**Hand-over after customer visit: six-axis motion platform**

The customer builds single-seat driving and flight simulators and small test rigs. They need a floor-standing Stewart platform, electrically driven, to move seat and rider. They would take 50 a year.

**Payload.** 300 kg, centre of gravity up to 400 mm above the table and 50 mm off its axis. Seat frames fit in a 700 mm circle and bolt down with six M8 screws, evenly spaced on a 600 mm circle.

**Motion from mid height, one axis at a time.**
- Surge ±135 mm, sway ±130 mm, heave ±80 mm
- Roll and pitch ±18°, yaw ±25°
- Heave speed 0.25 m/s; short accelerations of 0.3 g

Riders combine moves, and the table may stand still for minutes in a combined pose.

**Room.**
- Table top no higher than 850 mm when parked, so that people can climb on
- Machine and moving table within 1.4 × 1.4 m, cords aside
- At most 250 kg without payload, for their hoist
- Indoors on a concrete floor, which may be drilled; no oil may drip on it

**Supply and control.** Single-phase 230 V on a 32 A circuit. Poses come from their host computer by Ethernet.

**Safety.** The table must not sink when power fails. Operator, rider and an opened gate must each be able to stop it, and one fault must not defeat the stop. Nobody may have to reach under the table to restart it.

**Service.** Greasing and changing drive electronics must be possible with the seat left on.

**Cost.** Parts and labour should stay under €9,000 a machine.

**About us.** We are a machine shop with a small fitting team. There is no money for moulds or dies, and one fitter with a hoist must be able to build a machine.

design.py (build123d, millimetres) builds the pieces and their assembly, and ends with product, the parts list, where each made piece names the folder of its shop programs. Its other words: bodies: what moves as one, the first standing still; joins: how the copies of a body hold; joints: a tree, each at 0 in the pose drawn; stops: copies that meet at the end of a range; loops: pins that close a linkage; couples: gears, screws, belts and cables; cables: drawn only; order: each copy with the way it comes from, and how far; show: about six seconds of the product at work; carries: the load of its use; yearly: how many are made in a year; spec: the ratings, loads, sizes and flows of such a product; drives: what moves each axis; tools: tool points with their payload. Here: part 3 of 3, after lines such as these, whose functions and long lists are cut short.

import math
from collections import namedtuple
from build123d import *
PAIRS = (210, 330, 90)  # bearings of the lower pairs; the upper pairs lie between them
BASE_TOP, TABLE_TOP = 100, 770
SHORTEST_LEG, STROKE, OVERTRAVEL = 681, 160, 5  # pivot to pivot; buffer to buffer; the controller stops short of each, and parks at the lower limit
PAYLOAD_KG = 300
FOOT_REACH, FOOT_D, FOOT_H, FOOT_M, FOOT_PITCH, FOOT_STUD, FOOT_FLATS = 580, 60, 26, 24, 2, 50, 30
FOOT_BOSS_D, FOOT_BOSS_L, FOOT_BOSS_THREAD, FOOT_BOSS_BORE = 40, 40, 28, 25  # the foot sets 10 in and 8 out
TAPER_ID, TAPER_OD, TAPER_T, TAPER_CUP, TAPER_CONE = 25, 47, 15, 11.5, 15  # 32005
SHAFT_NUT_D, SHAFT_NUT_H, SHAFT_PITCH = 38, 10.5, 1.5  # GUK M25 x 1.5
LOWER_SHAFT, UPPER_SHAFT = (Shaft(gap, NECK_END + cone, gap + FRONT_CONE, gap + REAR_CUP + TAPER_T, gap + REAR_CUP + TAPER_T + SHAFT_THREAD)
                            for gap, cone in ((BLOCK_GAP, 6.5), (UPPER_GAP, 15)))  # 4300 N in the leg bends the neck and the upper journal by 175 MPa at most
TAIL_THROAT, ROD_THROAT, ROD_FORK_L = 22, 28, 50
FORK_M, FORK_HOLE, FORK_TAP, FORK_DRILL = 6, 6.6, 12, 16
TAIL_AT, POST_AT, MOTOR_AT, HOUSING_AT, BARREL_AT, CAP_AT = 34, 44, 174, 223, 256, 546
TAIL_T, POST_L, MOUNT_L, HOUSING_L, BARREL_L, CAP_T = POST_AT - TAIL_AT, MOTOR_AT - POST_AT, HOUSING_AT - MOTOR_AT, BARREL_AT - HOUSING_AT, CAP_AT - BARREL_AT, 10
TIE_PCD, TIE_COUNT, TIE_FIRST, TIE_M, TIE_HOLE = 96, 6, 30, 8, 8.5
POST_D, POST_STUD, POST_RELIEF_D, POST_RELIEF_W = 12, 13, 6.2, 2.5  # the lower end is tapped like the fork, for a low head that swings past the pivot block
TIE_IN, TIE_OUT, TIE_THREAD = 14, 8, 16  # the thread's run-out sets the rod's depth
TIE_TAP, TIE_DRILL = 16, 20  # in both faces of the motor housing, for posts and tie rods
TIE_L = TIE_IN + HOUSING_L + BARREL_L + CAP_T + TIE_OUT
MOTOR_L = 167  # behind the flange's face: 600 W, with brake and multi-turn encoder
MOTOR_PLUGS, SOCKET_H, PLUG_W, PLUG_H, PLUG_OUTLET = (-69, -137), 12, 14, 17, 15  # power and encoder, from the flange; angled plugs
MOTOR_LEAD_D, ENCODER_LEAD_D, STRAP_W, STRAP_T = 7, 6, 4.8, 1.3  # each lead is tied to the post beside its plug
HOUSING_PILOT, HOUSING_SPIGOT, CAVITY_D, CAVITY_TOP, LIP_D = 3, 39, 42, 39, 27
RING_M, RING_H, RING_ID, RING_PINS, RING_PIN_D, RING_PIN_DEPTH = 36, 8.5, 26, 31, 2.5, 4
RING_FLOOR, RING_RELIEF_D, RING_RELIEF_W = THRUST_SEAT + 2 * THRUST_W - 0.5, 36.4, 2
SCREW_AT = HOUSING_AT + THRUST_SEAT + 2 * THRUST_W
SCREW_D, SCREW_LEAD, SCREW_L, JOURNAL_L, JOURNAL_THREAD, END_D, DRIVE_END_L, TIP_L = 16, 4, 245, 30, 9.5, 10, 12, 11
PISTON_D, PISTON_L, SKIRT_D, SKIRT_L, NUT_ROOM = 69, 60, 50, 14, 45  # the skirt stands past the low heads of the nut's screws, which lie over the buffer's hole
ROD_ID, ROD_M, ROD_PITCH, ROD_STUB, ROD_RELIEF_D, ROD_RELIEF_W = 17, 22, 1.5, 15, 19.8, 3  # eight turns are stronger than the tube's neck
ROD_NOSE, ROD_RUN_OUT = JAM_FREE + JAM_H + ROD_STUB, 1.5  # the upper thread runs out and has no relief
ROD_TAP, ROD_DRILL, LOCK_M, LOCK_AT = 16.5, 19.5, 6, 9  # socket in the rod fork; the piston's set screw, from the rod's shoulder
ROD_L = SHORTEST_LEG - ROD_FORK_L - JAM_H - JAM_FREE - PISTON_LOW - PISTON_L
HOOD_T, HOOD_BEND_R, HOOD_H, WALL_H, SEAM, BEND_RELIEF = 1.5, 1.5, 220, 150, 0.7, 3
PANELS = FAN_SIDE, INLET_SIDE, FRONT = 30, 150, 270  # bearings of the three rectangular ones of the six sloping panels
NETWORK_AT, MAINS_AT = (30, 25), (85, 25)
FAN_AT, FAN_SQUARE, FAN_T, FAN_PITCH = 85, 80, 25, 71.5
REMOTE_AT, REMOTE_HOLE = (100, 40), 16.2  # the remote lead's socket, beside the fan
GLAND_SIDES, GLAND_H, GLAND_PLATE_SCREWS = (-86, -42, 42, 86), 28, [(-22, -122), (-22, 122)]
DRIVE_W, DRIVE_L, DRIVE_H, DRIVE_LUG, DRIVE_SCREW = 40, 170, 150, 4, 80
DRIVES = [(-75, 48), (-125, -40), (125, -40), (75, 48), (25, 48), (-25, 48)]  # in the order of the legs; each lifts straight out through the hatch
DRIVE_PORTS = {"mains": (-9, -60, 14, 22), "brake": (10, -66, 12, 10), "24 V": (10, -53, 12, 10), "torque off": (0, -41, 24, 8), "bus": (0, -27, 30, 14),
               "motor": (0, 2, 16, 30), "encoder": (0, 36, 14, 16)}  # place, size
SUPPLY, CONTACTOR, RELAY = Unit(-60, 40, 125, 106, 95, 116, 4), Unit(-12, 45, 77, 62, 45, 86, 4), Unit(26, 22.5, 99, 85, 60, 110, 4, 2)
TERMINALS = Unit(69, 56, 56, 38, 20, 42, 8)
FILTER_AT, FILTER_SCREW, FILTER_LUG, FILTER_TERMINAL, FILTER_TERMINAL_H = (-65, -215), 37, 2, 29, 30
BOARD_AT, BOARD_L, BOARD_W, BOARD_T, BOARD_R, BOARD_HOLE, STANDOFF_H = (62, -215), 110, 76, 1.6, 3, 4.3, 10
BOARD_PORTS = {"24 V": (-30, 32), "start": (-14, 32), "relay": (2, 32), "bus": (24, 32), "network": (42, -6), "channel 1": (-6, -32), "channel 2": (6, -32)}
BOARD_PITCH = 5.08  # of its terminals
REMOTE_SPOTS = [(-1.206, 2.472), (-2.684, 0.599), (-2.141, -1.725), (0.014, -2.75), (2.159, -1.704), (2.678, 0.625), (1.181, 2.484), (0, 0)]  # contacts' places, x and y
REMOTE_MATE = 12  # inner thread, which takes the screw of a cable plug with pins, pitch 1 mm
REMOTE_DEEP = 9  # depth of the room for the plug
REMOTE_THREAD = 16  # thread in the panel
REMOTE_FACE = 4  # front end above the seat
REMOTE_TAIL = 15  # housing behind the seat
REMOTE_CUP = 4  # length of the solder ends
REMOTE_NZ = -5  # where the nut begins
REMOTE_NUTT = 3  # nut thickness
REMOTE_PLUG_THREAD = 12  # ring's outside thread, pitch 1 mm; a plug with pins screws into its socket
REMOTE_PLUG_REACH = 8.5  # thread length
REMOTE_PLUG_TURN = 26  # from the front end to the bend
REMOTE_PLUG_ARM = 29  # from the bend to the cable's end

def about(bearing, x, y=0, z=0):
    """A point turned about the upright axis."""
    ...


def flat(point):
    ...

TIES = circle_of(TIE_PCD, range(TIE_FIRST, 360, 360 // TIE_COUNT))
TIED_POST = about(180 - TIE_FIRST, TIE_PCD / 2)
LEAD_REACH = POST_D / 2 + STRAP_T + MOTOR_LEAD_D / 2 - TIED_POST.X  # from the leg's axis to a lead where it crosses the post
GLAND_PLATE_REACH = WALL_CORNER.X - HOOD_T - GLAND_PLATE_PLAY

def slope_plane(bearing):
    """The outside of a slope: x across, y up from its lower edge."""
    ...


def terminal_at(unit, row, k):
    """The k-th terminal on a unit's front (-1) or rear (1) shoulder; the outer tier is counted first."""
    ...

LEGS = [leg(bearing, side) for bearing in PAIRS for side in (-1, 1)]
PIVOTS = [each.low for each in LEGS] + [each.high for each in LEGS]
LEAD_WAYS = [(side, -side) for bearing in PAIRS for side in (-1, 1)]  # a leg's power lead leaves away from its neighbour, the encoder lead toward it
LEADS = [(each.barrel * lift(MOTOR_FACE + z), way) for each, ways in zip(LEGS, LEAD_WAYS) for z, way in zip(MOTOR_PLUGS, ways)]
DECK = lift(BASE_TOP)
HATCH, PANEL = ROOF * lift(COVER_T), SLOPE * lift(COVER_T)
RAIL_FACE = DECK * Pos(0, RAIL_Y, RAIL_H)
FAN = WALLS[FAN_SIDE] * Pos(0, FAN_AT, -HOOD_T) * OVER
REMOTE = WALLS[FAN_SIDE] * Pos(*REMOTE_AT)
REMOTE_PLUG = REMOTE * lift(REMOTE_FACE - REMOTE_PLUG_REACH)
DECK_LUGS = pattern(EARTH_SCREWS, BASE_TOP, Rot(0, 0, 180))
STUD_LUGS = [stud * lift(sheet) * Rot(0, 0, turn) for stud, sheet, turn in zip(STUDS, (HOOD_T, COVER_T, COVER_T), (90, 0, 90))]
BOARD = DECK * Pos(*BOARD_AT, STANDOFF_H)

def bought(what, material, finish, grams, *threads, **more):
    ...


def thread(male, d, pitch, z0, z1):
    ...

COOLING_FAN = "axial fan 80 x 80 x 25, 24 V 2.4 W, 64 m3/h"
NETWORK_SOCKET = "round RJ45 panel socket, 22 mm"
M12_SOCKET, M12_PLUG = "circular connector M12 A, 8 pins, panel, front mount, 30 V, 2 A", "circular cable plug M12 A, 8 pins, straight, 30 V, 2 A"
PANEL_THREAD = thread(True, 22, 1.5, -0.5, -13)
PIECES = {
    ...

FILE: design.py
    "Network socket": bought(NETWORK_SOCKET, "zinc", "nickel", 30, PANEL_THREAD),
    "Network socket insert": bought(NETWORK_SOCKET, "PA6", "black plastic", 5),
    "Network plug": bought("RJ45 cable plug with boot", "PC", "black plastic", 8),
    "Remote stop socket": bought(M12_SOCKET, "brass, nickel plated", "nickel", 18, thread(True, REMOTE_THREAD, 1.5, -REMOTE_TAIL, 0),
                                 thread(False, REMOTE_MATE, 1, REMOTE_FACE - REMOTE_DEEP, REMOTE_FACE)),
    "Remote stop socket insert": bought(M12_SOCKET, "pa66", "black plastic", 2),
    "Remote stop socket contacts": bought(M12_SOCKET, "brass, gold plated", "gold", 1.13),
    "Remote stop socket nut": bought(M12_SOCKET, "brass, nickel plated", "nickel", 2.8, thread(False, REMOTE_THREAD, 1.5, REMOTE_NZ, REMOTE_NZ + REMOTE_NUTT)),
    "Remote stop plug": bought(M12_PLUG, "pa66", "black plastic", 8.9),
    "Remote stop plug ring": bought(M12_PLUG, "brass, nickel plated", "nickel", 13.5, thread(True, REMOTE_PLUG_THREAD, 1, 0, REMOTE_PLUG_REACH)),
    "Remote stop plug pins": bought(M12_PLUG, "brass, gold plated", "gold", 0.53),
    "Fan frame": bought(COOLING_FAN, "PBT-GF30", "black plastic", 44),
    "Fan rotor": bought(COOLING_FAN, "PBT-GF30", "dark grey plastic", 30),
}
PIECES["Foot boss"]["threads"] = [thread(False, FOOT_M, FOOT_PITCH, 0, FOOT_BOSS_THREAD)]
PIECES["Pivot shaft"]["threads"] = [thread(True, TAPER_ID, SHAFT_PITCH, LOWER_SHAFT.nut_at, LOWER_SHAFT.end)]
PIECES["Upper pivot shaft"]["threads"] = [thread(True, TAPER_ID, SHAFT_PITCH, UPPER_SHAFT.nut_at, UPPER_SHAFT.end)]
PIECES["Post"]["threads"] = [thread(False, FORK_M, 1, 0, FORK_TAP), thread(True, TIE_M, 1.25, POST_L + POST_RELIEF_W, POST_L + POST_STUD)]
PIECES["Tie rod"]["threads"] = [thread(True, TIE_M, 1.25, 0, TIE_THREAD), thread(True, TIE_M, 1.25, TIE_L - TIE_THREAD, TIE_L)]
PIECES["Motor housing"]["threads"] = [{"male": False, "d": TIE_M, "pitch": 1.25, "from": [x, y, z], "to": [x, y, z + TIE_TAP]} for x, y in TIES for z in (0, MOUNT_L - TIE_TAP)]
PIECES["Bearing housing"]["threads"] = [thread(False, RING_M, 1, RING_FLOOR + RING_RELIEF_W, HOUSING_L + HOUSING_SPIGOT)]
PIECES["Bearing ring"]["threads"] = [thread(True, RING_M, 1, 0, RING_H)]
PIECES["Piston"]["threads"] = [thread(False, ROD_M, ROD_PITCH, NUT_ROOM, PISTON_L)]
PIECES["Rod"]["threads"] = [thread(True, ROD_M, ROD_PITCH, -ROD_RELIEF_W, -ROD_STUB), thread(True, ROD_M, ROD_PITCH, ROD_L + ROD_RUN_OUT, ROD_L + ROD_NOSE)]
PIECES["Rod fork"]["threads"] = [thread(False, ROD_M, ROD_PITCH, ROD_FORK_L - ROD_TAP, ROD_FORK_L)]


# ---------------------------------------------------------------- Bodies, joints and joins

def nth(name, k, each=1):
    """The copies of a piece that belong to the k-th leg, pivot or plate, counted from 0."""
    return [f"{name}-{k * each + n}" for n in range(1, each + 1)]


def all_of(k, **counts):
    return [copy for name, each in counts.items() for copy in nth(name.replace("_", " "), k, each)]


def one(name, k):
    return f"{name}-{k + 1}"


def block_copies(j):
    return all_of(j, Pivot_block=1, Block_screw=4, Dowel=2, Bore_circlip=2, Taper_bearing_cup=2, Shaft_seal=1, Block_cap=1)


def pin_copies(j):
    return all_of(j, Fork_pin=1, Pin_circlip=2)


def shaft_of(j):
    return one("Pivot shaft", j) if j < len(LEGS) else one("Upper pivot shaft", j - len(LEGS))


def shaft_copies(j):
    return [shaft_of(j), *all_of(j, Shaft_lock_nut=1, Taper_bearing_cone=2, Eye_bush=2)]


def hinge(name, on, moves, at, axis):
    return {"name": name, "type": "hinge", "on": on, "moves": moves, "at": at, "axis": axis}


def joined(how, first, others):
    return [[first, other, how] for other in others]


# 1.91 N m, and the 4.8 N m to which the drive limits the motor for its coupling's sake, through a 4 mm lead at 90%; the brake holds 5030 N.
# Above 200 mm/s the lasting force falls, to 2160 N at top speed.
RATED_N, PEAK_N, MOTOR_RPM = 2700, 6780, 3750
bodies = {"base": ["Base plate-1"], "table": ["Table-1", *nth("Table pad", 0, 3), *nth("Pad dowel", 0, 6)]}
joints, loops, couples, stops, drives = [], [], [], [], []
# In legs and pivots, every thread that has no self-locking nut or jam nut goes in with medium thread lock.
joins = [
    *joined("weld", "Table-1", nth("Table pad", 0, 3)), *joined("weld", "Base plate-1", nth("Foot boss", 0, 3)),  # short MIG fillets
    *joined("press", "Table-1", nth("Pad dowel", 0, 6)),
    *joined("weld", "Hood top-1", ["Front wall-1", "Rear wall-1"]), ["Front wall-1", "Rear wall-1", "weld"],  # TIG corner seams, ground smooth
    *joined("glue", "Control panel-1", nth("Legend plate", 0, 2)), ["Front wall-1", "Name plate-1", "glue"],  # adhesive film
    *joined("press", "Hood top-1", nth("Cover clinch nut", 0, 10)),
    *[join for k in range(3) for join in joined("press", one("Gland plate", k), nth("Hood clinch nut", k, 2))],
    *joined("snap", "DIN rail-1", ["Power supply-1", "Contactor-1", "Safety relay-1", "Terminal block-1"]),
    ["Mains inlet-1", "Mains plug-1", "press"], ["Network socket-1", "Network plug-1", "press"],  # pushed in, and held by their own latches
    ["Remote stop socket-1", "Remote stop socket insert-1", "glue"],  # sealed into its shell, as sold
    *[[sheet, stud, "press"] for sheet, stud in zip(("Rear wall-1", "Control panel-1", "Roof hatch-1"), nth("Earth stud", 0, 3))],
]
for k, each in enumerate(LEGS):
    n, upper = k + 1, k + len(LEGS)
    bodies["base"] += block_copies(k)
    bodies["table"] += block_copies(upper)
    bodies[f"lower shaft {n}"], bodies[f"upper shaft {n}"] = shaft_copies(k), shaft_copies(upper)
    bodies[f"barrel {n}"] = pin_copies(k) + all_of(
        k, Tail_fork=1, Tail_plate=1, Fork_screw=4, Post=6, Post_screw=6, Servo_motor=1, Rating_plate=1, Motor_plug=1, Encoder_plug=1, Cable_tie=2, Motor_screw=4, Motor_housing=1,
        Bearing_housing=1, Screw_bearing_outer_ring=2, Bearing_ring=1, Buffer=2, Barrel=1, Port_plug=1, Tie_rod=6, Front_cap=1, Rod_bush=1, Wiper_seal=1, Tie_rod_nut=6)
    bodies[f"screw {n}"] = all_of(k, Ball_screw=1, Servo_motor_shaft=1, Coupling=1, Coupling_screw=2, Screw_lock_nut=1, Screw_bearing_inner_ring=2, Tip_guide=1, Tip_circlip=1)
    bodies[f"rod {n}"] = pin_copies(upper) + all_of(k, Rod=1, Piston=1, Guide_band=2, Ball_nut=1, Grease_nipple=1, Nut_screw=6, Piston_set_screw=1, Rod_jam_nut=1, Rod_fork=1)
    # The pivots follow the table and have no range of their own. They don't turn all round: from buffer to buffer the lower ones roll to 33 degrees
    # and pitch 7 to 45 away from their blocks; the upper ones roll to 73, and pitch from 47 away from their blocks to 34 toward them
    joints += [
        hinge(f"lower roll {n}", "base", f"lower shaft {n}", each.low.at, each.low.roll),
        hinge(f"lower pitch {n}", f"lower shaft {n}", f"barrel {n}", each.low.at, each.low.pitch),
        hinge(f"screw {n}", f"barrel {n}", f"screw {n}", each.low.at + each.along * SCREW_AT, each.along),
        {"name": f"leg {n}", "type": "turn-slide", "on": f"barrel {n}", "moves": f"rod {n}", "at": each.low.at + each.along * CAP_AT, "axis": each.along,
         "range": [-each.out, STROKE - each.out]},
        hinge(f"upper pitch {n}", f"rod {n}", f"upper shaft {n}", each.high.at, each.high.pitch),
    ]
    if k == 0:
        joints.append(hinge("upper roll 1", "upper shaft 1", "table", each.high.at, each.high.roll))
    else:
        loops += [{"between": [f"upper shaft {n}", "table"], "at": each.high.at + each.high.roll * z, "axis": each.high.roll} for z in (UPPER_SHAFT.collar_end, UPPER_SHAFT.nut_at)]
    # The motor turns the screw, and the screw moves the rod; the rod's own spin adds 4 mm a turn, which the controller takes off
    couples.append({"follows": f"screw {n}", "drive": f"leg {n}.slide", "ratio": -360 / SCREW_LEAD, "between": [one("Ball screw", k), one("Ball nut", k)], "unit": True})
    stops += [{"joint": f"leg {n}.slide", "at": at, "between": [one("Piston", k), buffer]} for at, buffer in zip((-each.out, STROKE - each.out), nth("Buffer", k, 2))]
    drives.append({"joint": f"leg {n}.slide", "by": [one("Servo motor", k), one("Servo motor shaft", k)], "rated": RATED_N, "peak": PEAK_N,
                   "speed": MOTOR_RPM * SCREW_LEAD / 60, "brake": True})
    joins += [
        *joined("clamp", one("Coupling", k), all_of(k, Ball_screw=1, Servo_motor_shaft=1)),
        *joined("press", one("Front cap", k), all_of(k, Rod_bush=1, Wiper_seal=1)),
        *joined("snap", one("Servo motor", k), all_of(k, Motor_plug=1, Encoder_plug=1)),
        *[[nth("Post", k, 6)[2 if way > 0 else 3], tie, "tie"] for way, tie in zip(LEAD_WAYS[k], nth("Cable tie", k, 2))],
        *[[seat, buffer, "glue"] for seat, buffer in zip(all_of(k, Bearing_housing=1, Front_cap=1), nth("Buffer", k, 2))],
        *joined("press", "Base plate-1", nth("Dowel", k, 2)), *joined("press", one("Table pad", (k - 1) // 2 % 3), nth("Dowel", upper, 2)),
    ]
for j in range(len(PIVOTS)):
    joins += joined("press", one("Pivot block", j), all_of(j, Taper_bearing_cup=2, Shaft_seal=1, Block_cap=1))
    joins += joined("press", shaft_of(j), nth("Eye bush", j, 2))


# ---------------------------------------------------------------- Order of assembly

def put(what, way=None, travel=40, **more):
    return {"put": [what] if isinstance(what, str) else what, **({"from": way, "travel": travel} if way is not None else {}), **more}


def group(name, *steps):
    return {"group": name, "steps": list(steps)}


def pivot_steps(j):
    """Shaft and bearings go into the block; the eye then goes into its fork and is pinned."""
    each = PIVOTS[j]
    clips, cups, cones, bushes, pin_clips = (nth(name, j, 2) for name in ("Bore circlip", "Taper bearing cup", "Taper bearing cone", "Eye bush", "Pin circlip"))
    return [
        group(f"pivot {j + 1}",
              put(one("Pivot block", j)), put(clips[0], -each.roll, 30), put(clips[1], each.roll, 40),
              put([cups[0], cones[0]], -each.roll, 30), put(one("Shaft seal", j), -each.roll, 15),
              group(f"shaft {j + 1}", put(shaft_of(j)), put(bushes[0], -each.pitch, 12), put(bushes[1], each.pitch, 12)),
              put(f"@shaft {j + 1}", -each.roll, 90), put([cups[1], cones[1]], each.roll), put(one("Shaft lock nut", j), each.roll, 25),
              put(one("Block cap", j), each.roll, 12)),
        put(f"@pivot {j + 1}", each.roll, 60), put(one("Fork pin", j), each.pitch, 55),
        put(pin_clips[0], -each.pitch, 8), put(pin_clips[1], each.pitch, 8),
    ]


def leg_steps(k):
    each, n = LEGS[k], k + 1
    up, (outer, inner, buffers) = each.along, (nth(name, k, 2) for name in ("Screw bearing outer ring", "Screw bearing inner ring", "Buffer"))
    inward, port, hub_screws = up.cross(each.low.pitch), Plane(each.tube).x_dir, nth("Coupling screw", k, 2)
    return group(
        f"leg {n}",
        put(one("Bearing housing", k)), put([outer[0], inner[0]], up), put([outer[1], inner[1]], up), put(one("Bearing ring", k), up, 15), put(buffers[0], up, 10),
        group(f"screw {n}",
              put(all_of(k, Ball_screw=1, Ball_nut=1)), put(one("Grease nipple", k), port, 10), put(one("Tip guide", k), up, 15), put(one("Tip circlip", k), up, 8),
              group(f"rod {n}", put(one("Piston", k)), put(one("Rod", k), up, 20), put(one("Piston set screw", k), port.cross(up), 30),
                    put(nth("Guide band", k, 2), in_place="wound")),
              put(f"@rod {n}", up, SCREW_L), put(nth("Nut screw", k, 6), -up, 25)),
        put(f"@screw {n}", up, 60), put(one("Screw lock nut", k), -up, 55),
        group(f"motor {n}", put(one("Motor housing", k)), put(all_of(k, Servo_motor=1, Servo_motor_shaft=1, Rating_plate=1), -up, 60), put(nth("Motor screw", k, 4), -up, MOTOR_L + 20),
              put(one("Coupling", k), up, 25), put(hub_screws[0], inward, 70)),
        put(f"@motor {n}", -up), put(hub_screws[1], inward, 70), put(one("Barrel", k), up, 2 * BARREL_L), put(nth("Tie rod", k, 6), up, 80),
        group(f"cap {n}", put(one("Front cap", k)), put(one("Rod bush", k), -up, 25), put(one("Wiper seal", k), up, 10), put(buffers[1], -up, 10)),
        put(f"@cap {n}", up, 150), put(nth("Tie rod nut", k, 6), up, 15), put(nth("Post", k, 6), -up, 20),
        group(f"tail {n}", put(one("Tail plate", k)), put(one("Tail fork", k), -up, 10), put(nth("Fork screw", k, 4), up, 25)),
        put(f"@tail {n}", -up, 30), put(nth("Post screw", k, 6), -up, 25), put(all_of(k, Motor_plug=1, Encoder_plug=1), inward, 30), put(nth("Cable tie", k, 2), in_place="tied"),
        # An 8 mm pin through the port and the piston's skirt holds the nipple in line while the fork is turned to a gauge of the parked pose and its nut is locked.
        put(one("Rod jam nut", k), up, ROD_NOSE + 5), put(one("Rod fork", k), up, 20), put(one("Port plug", k), port, 10),
        *pivot_steps(k), *pivot_steps(k + len(LEGS)))


def earth_steps(k, way):
    """A stud comes from outside; lug, washer and nut go on from inside."""
    return [put(one("Earth stud", k), way, 15), *[put(one(name, k), -way, 15) for name in ("Earth lug", "Toothed lock washer", "Earth nut")]]


ABOVE, BELOW, FACING, REAR = Vector(0, 0, 1), Vector(0, 0, -1), slope_plane(FRONT).z_dir, about(PAIRS[-1], 1)
order = [
    group("base", put("Base plate-1"), put(nth("Foot boss", 0, 3), BELOW, 15), put(nth("Dowel", 0, 12), ABOVE, 15),
          *[step for k in range(3) for step in (group(f"foot {k + 1}", put(one("Foot", k)), put(one("Foot nut", k), ABOVE, FOOT_STUD)), put(f"@foot {k + 1}", BELOW, FOOT_BOSS_L))]),
    put("@base"),
    put(nth("Servo drive", 0, 6), ABOVE), put(nth("Drive screw", 0, 12), ABOVE, 20), put("DIN rail-1", ABOVE), put(nth("Rail screw", 0, 2), ABOVE, 20),
    put(["Power supply-1", "Contactor-1", "Safety relay-1", "Terminal block-1"], ABOVE, 20), put(["Mains filter-1", *nth("Filter terminals", 0, 2)], ABOVE),
    put(nth("Filter screw", 0, 2), ABOVE, 20),
    put(nth("Standoff", 0, 4), ABOVE, 15), put("Controller board-1", ABOVE, 15), put(nth("Board screw", 0, 4), ABOVE, 15),
    put(["Earth lug-4", "Earth lug-5"], ABOVE, 10), put(["Toothed lock washer-4", "Toothed lock washer-5"], ABOVE, 10), put(nth("Earth screw", 0, 2), ABOVE, 20),
    *[step for k, a in enumerate(PAIRS) for step in (
        group(f"glands {k + 1}", put(one("Gland plate", k)), put(nth("Hood clinch nut", k, 2), about(a, -1), 10),
              put(nth("Cable gland", k, 4), about(a, 1), 15), put(nth("Gland nut", k, 4), about(a, -1), 15)),
        put(f"@glands {k + 1}", ABOVE), put(nth("Gland plate screw", k, 2), ABOVE, 20))],
    group("hood",
          put("Front wall-1"), put("Rear wall-1", REAR), put("Hood top-1", ABOVE),
          put(nth("Cover clinch nut", 0, 10)[:4], -FACING, 10), put(nth("Cover clinch nut", 0, 10)[4:], BELOW, 10),
          *earth_steps(0, REAR), put("Name plate-1", about(FRONT, 1), 10),
          put(["Remote stop socket-1", "Remote stop socket insert-1", "Remote stop socket contacts-1"], about(FAN_SIDE, 1), 25), put("Remote stop socket nut-1", about(FAN_SIDE, -1), 25),
          put(["Fan frame-1", "Fan rotor-1"], about(FAN_SIDE, -1), 20), put(nth("Fan screw", 0, 4), about(FAN_SIDE, 1), 40), put(nth("Fan nut", 0, 4), about(FAN_SIDE, -1), 15)),
    put("@hood", ABOVE, HOOD_H), *[put(nth("Hood screw", k, 2), about(a, 1), 15) for k, a in enumerate(PAIRS)],
    *[step for k in range(len(LEGS)) for step in (leg_steps(k), put(f"@leg {k + 1}", ABOVE, 20), put(nth("Block screw", k, 4), ABOVE, 30))],
    # The table hangs from a hoist, and one leg after another is swung up, set on its two dowels and screwed on.
    group("table", put("Table-1"), put(nth("Pad dowel", 0, 6), BELOW, 10), put(nth("Table pad", 0, 3), BELOW, 20), put(nth("Dowel", 1, 12), BELOW, 15)), put("@table", ABOVE, 50),
    *[put(nth("Block screw", k + len(LEGS), 4), path=[BELOW * 290, each.high.roll * -500]) for k, each in enumerate(LEGS)],
    group("panel",
          put("Control panel-1"), *earth_steps(1, FACING), put(nth("Legend plate", 0, 2), FACING, 10),
          put(["Mains inlet-1", "Mains inlet insert-1"], FACING, 30), put(["Network socket-1", "Network socket insert-1"], FACING, 30),
          put(nth("Panel nut", 0, 2), -FACING, 30)),
    put("@panel", FACING, 70), put(nth("Panel screw", 0, 4), FACING, 15),
    group("hatch", put("Roof hatch-1"), *earth_steps(2, ABOVE)), put("@hatch", path=[ABOVE * 12, about(FAN_SIDE, 600)]),
    *[put(nth("Hatch screw", k, 2), path=[ABOVE * 15, about(a, 500)]) for k, a in enumerate(PANELS)],
    put(["Mains plug-1", "Network plug-1"], FACING, 20), put(["Remote stop plug-1", "Remote stop plug ring-1", "Remote stop plug pins-1"], about(FAN_SIDE, 1), 20),
]


# ---------------------------------------------------------------- Show

MID_HEAVE = 85  # from the parked table to mid stroke


def pose(seconds, surge=0, sway=0, heave=MID_HEAVE, roll=0, pitch=0, yaw=0):
    """The six strokes that put the table there."""
    centre = Vector(0, 0, LEGS[0].high.at.Z)
    place = Pos(centre + Vector(surge, sway, heave)) * Rot(roll, pitch, yaw)
    ends = [(place * Pos(each.high.at - centre)).position for each in LEGS]
    return {"move": {f"leg {k + 1}.slide": round((end - each.low.at).length - each.length, 1) for k, (each, end) in enumerate(zip(LEGS, ends))}, "seconds": seconds}


show = [pose(1, heave=MID_HEAVE + 80), pose(0.9, roll=18), pose(0.9, pitch=-18), pose(0.9, yaw=25), pose(0.9, surge=135), pose(0.9, sway=-130), pose(0.7, heave=0)]


# ---------------------------------------------------------------- Cables

def bends(d, *corners):
    """A run on the base, from corner to corner, with bends of a little over three diameters."""
    ways = [(b - a).normalized() for a, b in zip(corners, corners[1:])]
    through = [["base", corners[0], ways[0]]]
    for corner, before, after in zip(corners[1:], ways, ways[1:]):
        back = 3.3 * d * math.tan(math.radians(before.get_angle(after) / 2))
        through += [["base", corner - before * back, before], ["base", corner + after * back, after]]
    return through + [["base", corners[-1], ways[-1]]]


def wire(d, colour, start, level, end, *slack):
    """From one terminal to another. Each is a list of corners that begins on the terminal; the run between them lies at that height over the base, and goes round the corners of its slack."""
    over = [Vector(x, y, BASE_TOP + level) for x, y in (flat(start[-1]), *slack, flat(end[-1]))]
    return {"d": d, "finish": f"{colour} plastic", "through": bends(d, *start, *over, *reversed(end))}


def lead(place, at, way=None, length=20):
    start = (place * Pos(*at)).position
    return [start] if way is None else [start, (place * Pos(Vector(at) + Vector(way) * length)).position]


def terminal(unit, row, k):
    return lead(RAIL_FACE * Pos(unit.x, 0), (*terminal_at(unit, row, k), unit.shoulder))


def drive_port(at, name, aside=0):
    return lead(DECK, (at[0] + DRIVE_PORTS[name][0] + aside, at[1] + DRIVE_PORTS[name][1], DRIVE_H))


def filter_terminal(row, pole):
    return lead(DECK, (FILTER_AT[0] + 9 * pole, FILTER_AT[1] + row * FILTER_TERMINAL, FILTER_TERMINAL_H))


def behind_panel(at, across, up, depth):
    return lead(PANEL, (at[0] + across, at[1] + up, -depth), (0, 0, -1), 12)


def board_port(name, way, ahead):
    return lead(BOARD, Vector(*BOARD_PORTS[name], BOARD_T + 5) + Vector(way) * ahead, way, 22)


def channel_port(k, pole):
    """One of the two terminals of the board's contact in stop channel k."""
    return lead(BOARD * Pos(*BOARD_PORTS[f"channel {k + 1}"]), (pole * BOARD_PITCH / 2, -4, BOARD_T + 5), (0, -1, 0), 12)


def start_port(pole):
    """One of the two terminals of the board's start input."""
    return lead(BOARD * Pos(*BOARD_PORTS["start"]), (pole * BOARD_PITCH / 2, 4, BOARD_T + 5), (0, 1, 0), 22)


def remote_pin(n):
    return lead(REMOTE, (*REMOTE_SPOTS[n], -REMOTE_TAIL - REMOTE_CUP), (0, 0, -1), 14 + 2 * n)


def stop_channel(k):
    """From the safety relay out and back by the remote lead, through the board's contact, and home."""
    rise = 2 * k
    return [wire(SIGNAL_CORE, "yellow", terminal(RELAY, FRONT_ROW, k), 121 + rise, remote_pin(2 * k), *REMOTE_RUN),
            wire(SIGNAL_CORE, "yellow", channel_port(k, -1), 84 + rise, remote_pin(2 * k + 1), *REMOTE_RUN),
            wire(SIGNAL_CORE, "yellow", channel_port(k, 1), 104 + rise, terminal(RELAY, FRONT_ROW, RELAY.ways + k))]


def leg_cable(k, d, port, plug, gland, belly, level):
    """From the motor's plug through its tie, in a free loop to its gland, and on to the drive."""
    (at, way), bearing, side = LEADS[2 * k + plug], PAIRS[k // 2], (-1, 1)[k % 2]
    start, tied = lead(at, (-LEAD_REACH, way * PLUG_OUTLET, 0), (0, way, 0), TIED_POST.Y + STRAP_W - PLUG_OUTLET)
    mouth = [about(bearing, GLAND_PLATE_REACH + x, side * gland, BASE_TOP + GLAND_H) for x in (30, -48)]
    inside = wire(d, "black", mouth, level, drive_port(DRIVES[k], port))
    held = [[f"barrel {k + 1}", point, (tied - start).normalized()] for point in (start, tied)]
    loop = [["base", about(bearing, x, side * y, BASE_TOP + z), about(bearing, dx, side * dy, dz).normalized()] for (x, y, z), (dx, dy, dz) in belly]
    return {**inside, "through": held + loop + inside["through"]}


def cord(d, start, *points):
    """A cord that leaves its plug and hangs through the points to the floor."""
    path = [start[0], *map(Vector, points)]
    ways = [start[1] - start[0], *[b - a for a, b in zip(path, path[2:])], path[-1] - path[-2]]
    ways[-2] = Vector(ways[-2].X, ways[-2].Y, 0)
    return {"d": d, "finish": "black rubber", "through": [["base", point, way.normalized()] for point, way in zip(path, ways)]}


FRONT_ROW, REAR_ROW, CORES, EARTH = -1, 1, {-1: "brown", 1: "blue"}, "green"
WALL_LUG, PANEL_LUG, HATCH_LUG, INLET_LUG, BLOCK_LUG = (lead(lug, (20, 0, 2.5), (1, 0, 0), length) for lug, length in zip(STUD_LUGS + DECK_LUGS, (16, 39, 16, 16, 16)))
HATCH_TERMINAL, = terminal(TERMINALS, FRONT_ROW, 7)
HATCH_SLACK = [(HATCH_LUG[0].X, -20), (-130, -20), (-130, HATCH_TERMINAL.Y), flat(HATCH_TERMINAL)]  # the hatch can be laid beside the machine with its earth lead on
DRIVE_ROW = sorted(DRIVES)
DRIVE_PAIRS = list(zip(DRIVE_ROW, DRIVE_ROW[1:]))
# Places and ways, as seen from the leg's pair. Each loop is 50 longer than the leg's widest swing asks for.
MOTOR_LOOP = [((395, 170, 70), (0, 0, -1)), ((375, 125, 20), (-0.6, -1, 0))]
ENCODER_LOOP = [((422, 12, 46), (-0.1, 0, -1)), ((400, 50, 10), (-0.8, 1, 0))]
MAINS_CORE, SIGNAL_CORE, REMOTE_RUN = 3.9, 1.6, [(158, -115), (158, 150)]

# 230 V, 25 A: breaker (1P+N C25 with 100 mA earth leakage trip) in a box at the supply end of the mains cord, inlet, filter, contactor, terminal block, all on 4 mm2 cores; then by a fuse and 1.5 mm2 to each of six drives.
# One drive takes 6 A at its rated power. The motors are sized for force, and the controller holds all six together to 2.4 kW at their shafts, which is 24 A, with 0.8 A for the supply;
# lifting the payload at top speed and 0.3 g takes 1.5 kW. All six at their peak take 90 A for under a second, below the breaker's 125 A trip.
# 24 V, 10 A, from the supply behind the filter: the drives' logic (6 x 0.3 A), board with its two relays (0.26 A at most), safety relay with the contactor's coil (0.4 A), fan (0.1 A), and the brakes' rail.
# Brakes' rail, 24 V, 6 x 0.75 A: a delayed contact of the safety relay, the contactor's third pole, the drives' brake outputs. Any one of the three closes a brake.
# Motor n and its brake: drive n, by its screened 7 mm cable (4 x 0.5 + 2 x 0.25 mm2). Encoder n: drive n, by its screened 6 mm cable. Drives: board, by CAN in a chain. Board: host, by Ethernet.
# Emergency stop: two channels that share no node, each on wires of its own, and the safety relay watches for a short between them. Each runs
# through the remote lead (operator's stop, rider's stop and gate switch in series), and through a volt-free contact of its own on the board, which a fault or the watchdog opens.
# The relay tells the board at once to stop the drives; 0.2 s later it opens both torque-off channels of every drive, the brakes' rail and the contactor's coil.
# Reset: only from the operator's station, by the remote lead, in series with the contactor's mirror contact. With the lead unplugged, both channels are open.
# Start button: momentary, without a lamp, at the operator's station; the remote lead's last two contacts take it to an input of the board. After switching on, it has the board test and close its two contacts; it gives the drives no power.
# Earth: inlet to a screw of its own on the base, which carries the filter's case; a second screw to the terminal block, and from there to supply, drives and motors, hood, panel and hatch.
# The control panel's leads have slack to lift it out and tip it forward.
cables = [
    cord(11, lead(PANEL, (MAINS_AT[0] + 38, MAINS_AT[1], 29), (1, 0, 0)), (275, -415, 200), (430, -495, 107), (565, -600, 5.5), (720, -815, 5.5)),
    cord(5.5, lead(PANEL, (*NETWORK_AT, 30), (0, 0, 1)), (75, -317, 310), (225, -385, 220), (285, -445, 150), (320, -495, 95), (305, -600, 3), (285, -710, 3)),

    cord(6, lead(REMOTE_PLUG, (0, 0, REMOTE_PLUG_TURN + REMOTE_PLUG_ARM), (0, 0, 1)), *[about(FAN_SIDE, reach, REMOTE_AT[0], z) for reach, z in ((480, 112), (590, 3), (640, 3))]),
    *[leg_cable(k, MOTOR_LEAD_D, "motor", 0, GLAND_SIDES[3], MOTOR_LOOP, 186 + 8 * (k % 2)) for k in range(len(LEGS))],
    *[leg_cable(k, ENCODER_LEAD_D, "encoder", 1, GLAND_SIDES[2], ENCODER_LOOP, 194 + 7 * (k % 2)) for k in range(len(LEGS))],
    *[run for k, (pole, colour) in enumerate(CORES.items()) for run in (
        wire(MAINS_CORE, colour, behind_panel(MAINS_AT, 4 * pole, 0, 26), 96 + 4 * k, filter_terminal(REAR_ROW, pole), (20, -170), (-10, -250)),
        wire(MAINS_CORE, colour, filter_terminal(FRONT_ROW, pole), 86 + 4 * k, terminal(CONTACTOR, FRONT_ROW, 2 + k)),
        wire(MAINS_CORE, colour, terminal(CONTACTOR, REAR_ROW, 2 + k), 124 + 4 * k, terminal(TERMINALS, FRONT_ROW, k)),
        wire(3.4, colour, terminal(CONTACTOR, FRONT_ROW, 2 + k), 129 + 4 * k, terminal(SUPPLY, FRONT_ROW, 1 + k)))],
    wire(MAINS_CORE, EARTH, behind_panel(MAINS_AT, 0, -5, 26), 60, INLET_LUG, (-15, -245), (-15, -165)),
    wire(MAINS_CORE, EARTH, BLOCK_LUG, 62, terminal(TERMINALS, REAR_ROW, 7)),
    wire(MAINS_CORE, EARTH, terminal(TERMINALS, FRONT_ROW, 5), 210, [*WALL_LUG, WALL_LUG[1] - REAR * 70]),
    wire(MAINS_CORE, EARTH, PANEL_LUG, 142, terminal(TERMINALS, FRONT_ROW, 6), (165, -175), (165, -135)),
    {"d": 3.4, "finish": f"{EARTH} plastic", "through": bends(3.4, HATCH_LUG[0], *[Vector(x, y, HATCH_LUG[0].Z) for x, y in HATCH_SLACK], HATCH_TERMINAL)},
    wire(3.4, EARTH, terminal(TERMINALS, FRONT_ROW, 3), 137, terminal(SUPPLY, FRONT_ROW, 0)),
    *[wire(6.7, "grey", terminal(TERMINALS, REAR_ROW, 5 - k), 174 + 7 * (k % 4), drive_port(at, "mains")) for k, at in enumerate(DRIVE_ROW)],
    *[wire(d, colour, drive_port(a, port, aside), 168, drive_port(b, port, -aside))
      for d, colour, port, aside in ((5, "red", "24 V", 3), (5, "orange", "brake", 3), (4.5, "yellow", "torque off", 6), (4.5, "violet", "bus", 8)) for a, b in DRIVE_PAIRS],
    wire(5, "red", terminal(SUPPLY, REAR_ROW, 0), 170, drive_port(DRIVE_ROW[0], "24 V", -3)),
    wire(3, "orange", terminal(RELAY, FRONT_ROW, 3), 126, terminal(CONTACTOR, FRONT_ROW, 0)),
    wire(5, "orange", terminal(CONTACTOR, REAR_ROW, 0), 176, drive_port(DRIVE_ROW[0], "brake", -3)),
    wire(4.5, "yellow", terminal(RELAY, REAR_ROW, 3), 174, drive_port(DRIVE_ROW[-1], "torque off", 6)),
    wire(4.5, "violet", board_port("bus", (0, 1, 0), 4), 167, drive_port(DRIVE_ROW[-1], "bus", 8)),
    wire(4.5, "red", terminal(SUPPLY, REAR_ROW, 1), 146, board_port("24 V", (0, 1, 0), 4)),
    wire(4.5, "red", terminal(SUPPLY, REAR_ROW, 2), 134, terminal(RELAY, REAR_ROW, 1)),
    *[wire(1.6, colour, terminal(SUPPLY, REAR_ROW, 2 + k), 158 + 2 * k, lead(FAN, (3 * k, FAN_SQUARE / 2 - 1, FAN_T), (0, 0, 1), 16)) for k, colour in enumerate(("red", "black"))],
    wire(4, "grey", terminal(RELAY, REAR_ROW, 0), 110, terminal(CONTACTOR, REAR_ROW, 1)),  # coil and mirror contact
    wire(4, "grey", terminal(RELAY, FRONT_ROW, 2), 118, board_port("relay", (0, 1, 0), 4)),
    *stop_channel(0), *stop_channel(1),
    *[wire(SIGNAL_CORE, "blue", terminal(RELAY, FRONT_ROW, RELAY.ways + 2 + k), 107 + 2 * k, remote_pin(4 + k), *REMOTE_RUN) for k in range(2)],  # reset
    *[wire(SIGNAL_CORE, "grey", start_port(pole), 92 + pole, remote_pin(6 + k), *REMOTE_RUN) for k, pole in enumerate((-1, 1))],  # start
    wire(5.5, "blue", behind_panel(NETWORK_AT, 0, 0, 26), 76, board_port("network", (1, 0, 0), 13), (15, -180), (75, -165)),
]

product = {
    "name": "Six-axis Stewart motion platform",
    "yearly": 50,
    "pieces": PIECES,
    "bodies": bodies,
    "joins": joins,
    "joints": joints,
    "stops": stops,
    "loops": loops,
    "couples": couples,
    "drives": drives,
    "tools": [{"on": "Table-1", "at": [0, 0, TABLE_TOP], "payload_kg": PAYLOAD_KG}],
    # With the payload 400 high and 50 off centre, a leg carries 930 N parked and 1710 at the end of a move along one axis. In combined moves the controller
    # keeps every leg's standing load within the rated 2700 N, which takes 4 off the strokes of three of the 64 corner poses; 0.3 g then makes it 4300 N for
    # a moment. Run onto the buffers, the worst leg carries 3680 N. The brake's 5030 N is above all of these.
    "carries": [{"on": ["Table-1"], "newtons": round(9.81 * PAYLOAD_KG)}],
    "cables": cables,
    "order": order,
    "show": show,
    "spec": {"grams": 228000, "volts": 230, "watts": 3000},  # the mass is an estimate; 2.4 kW at the six shafts at 85%, and the supply
}
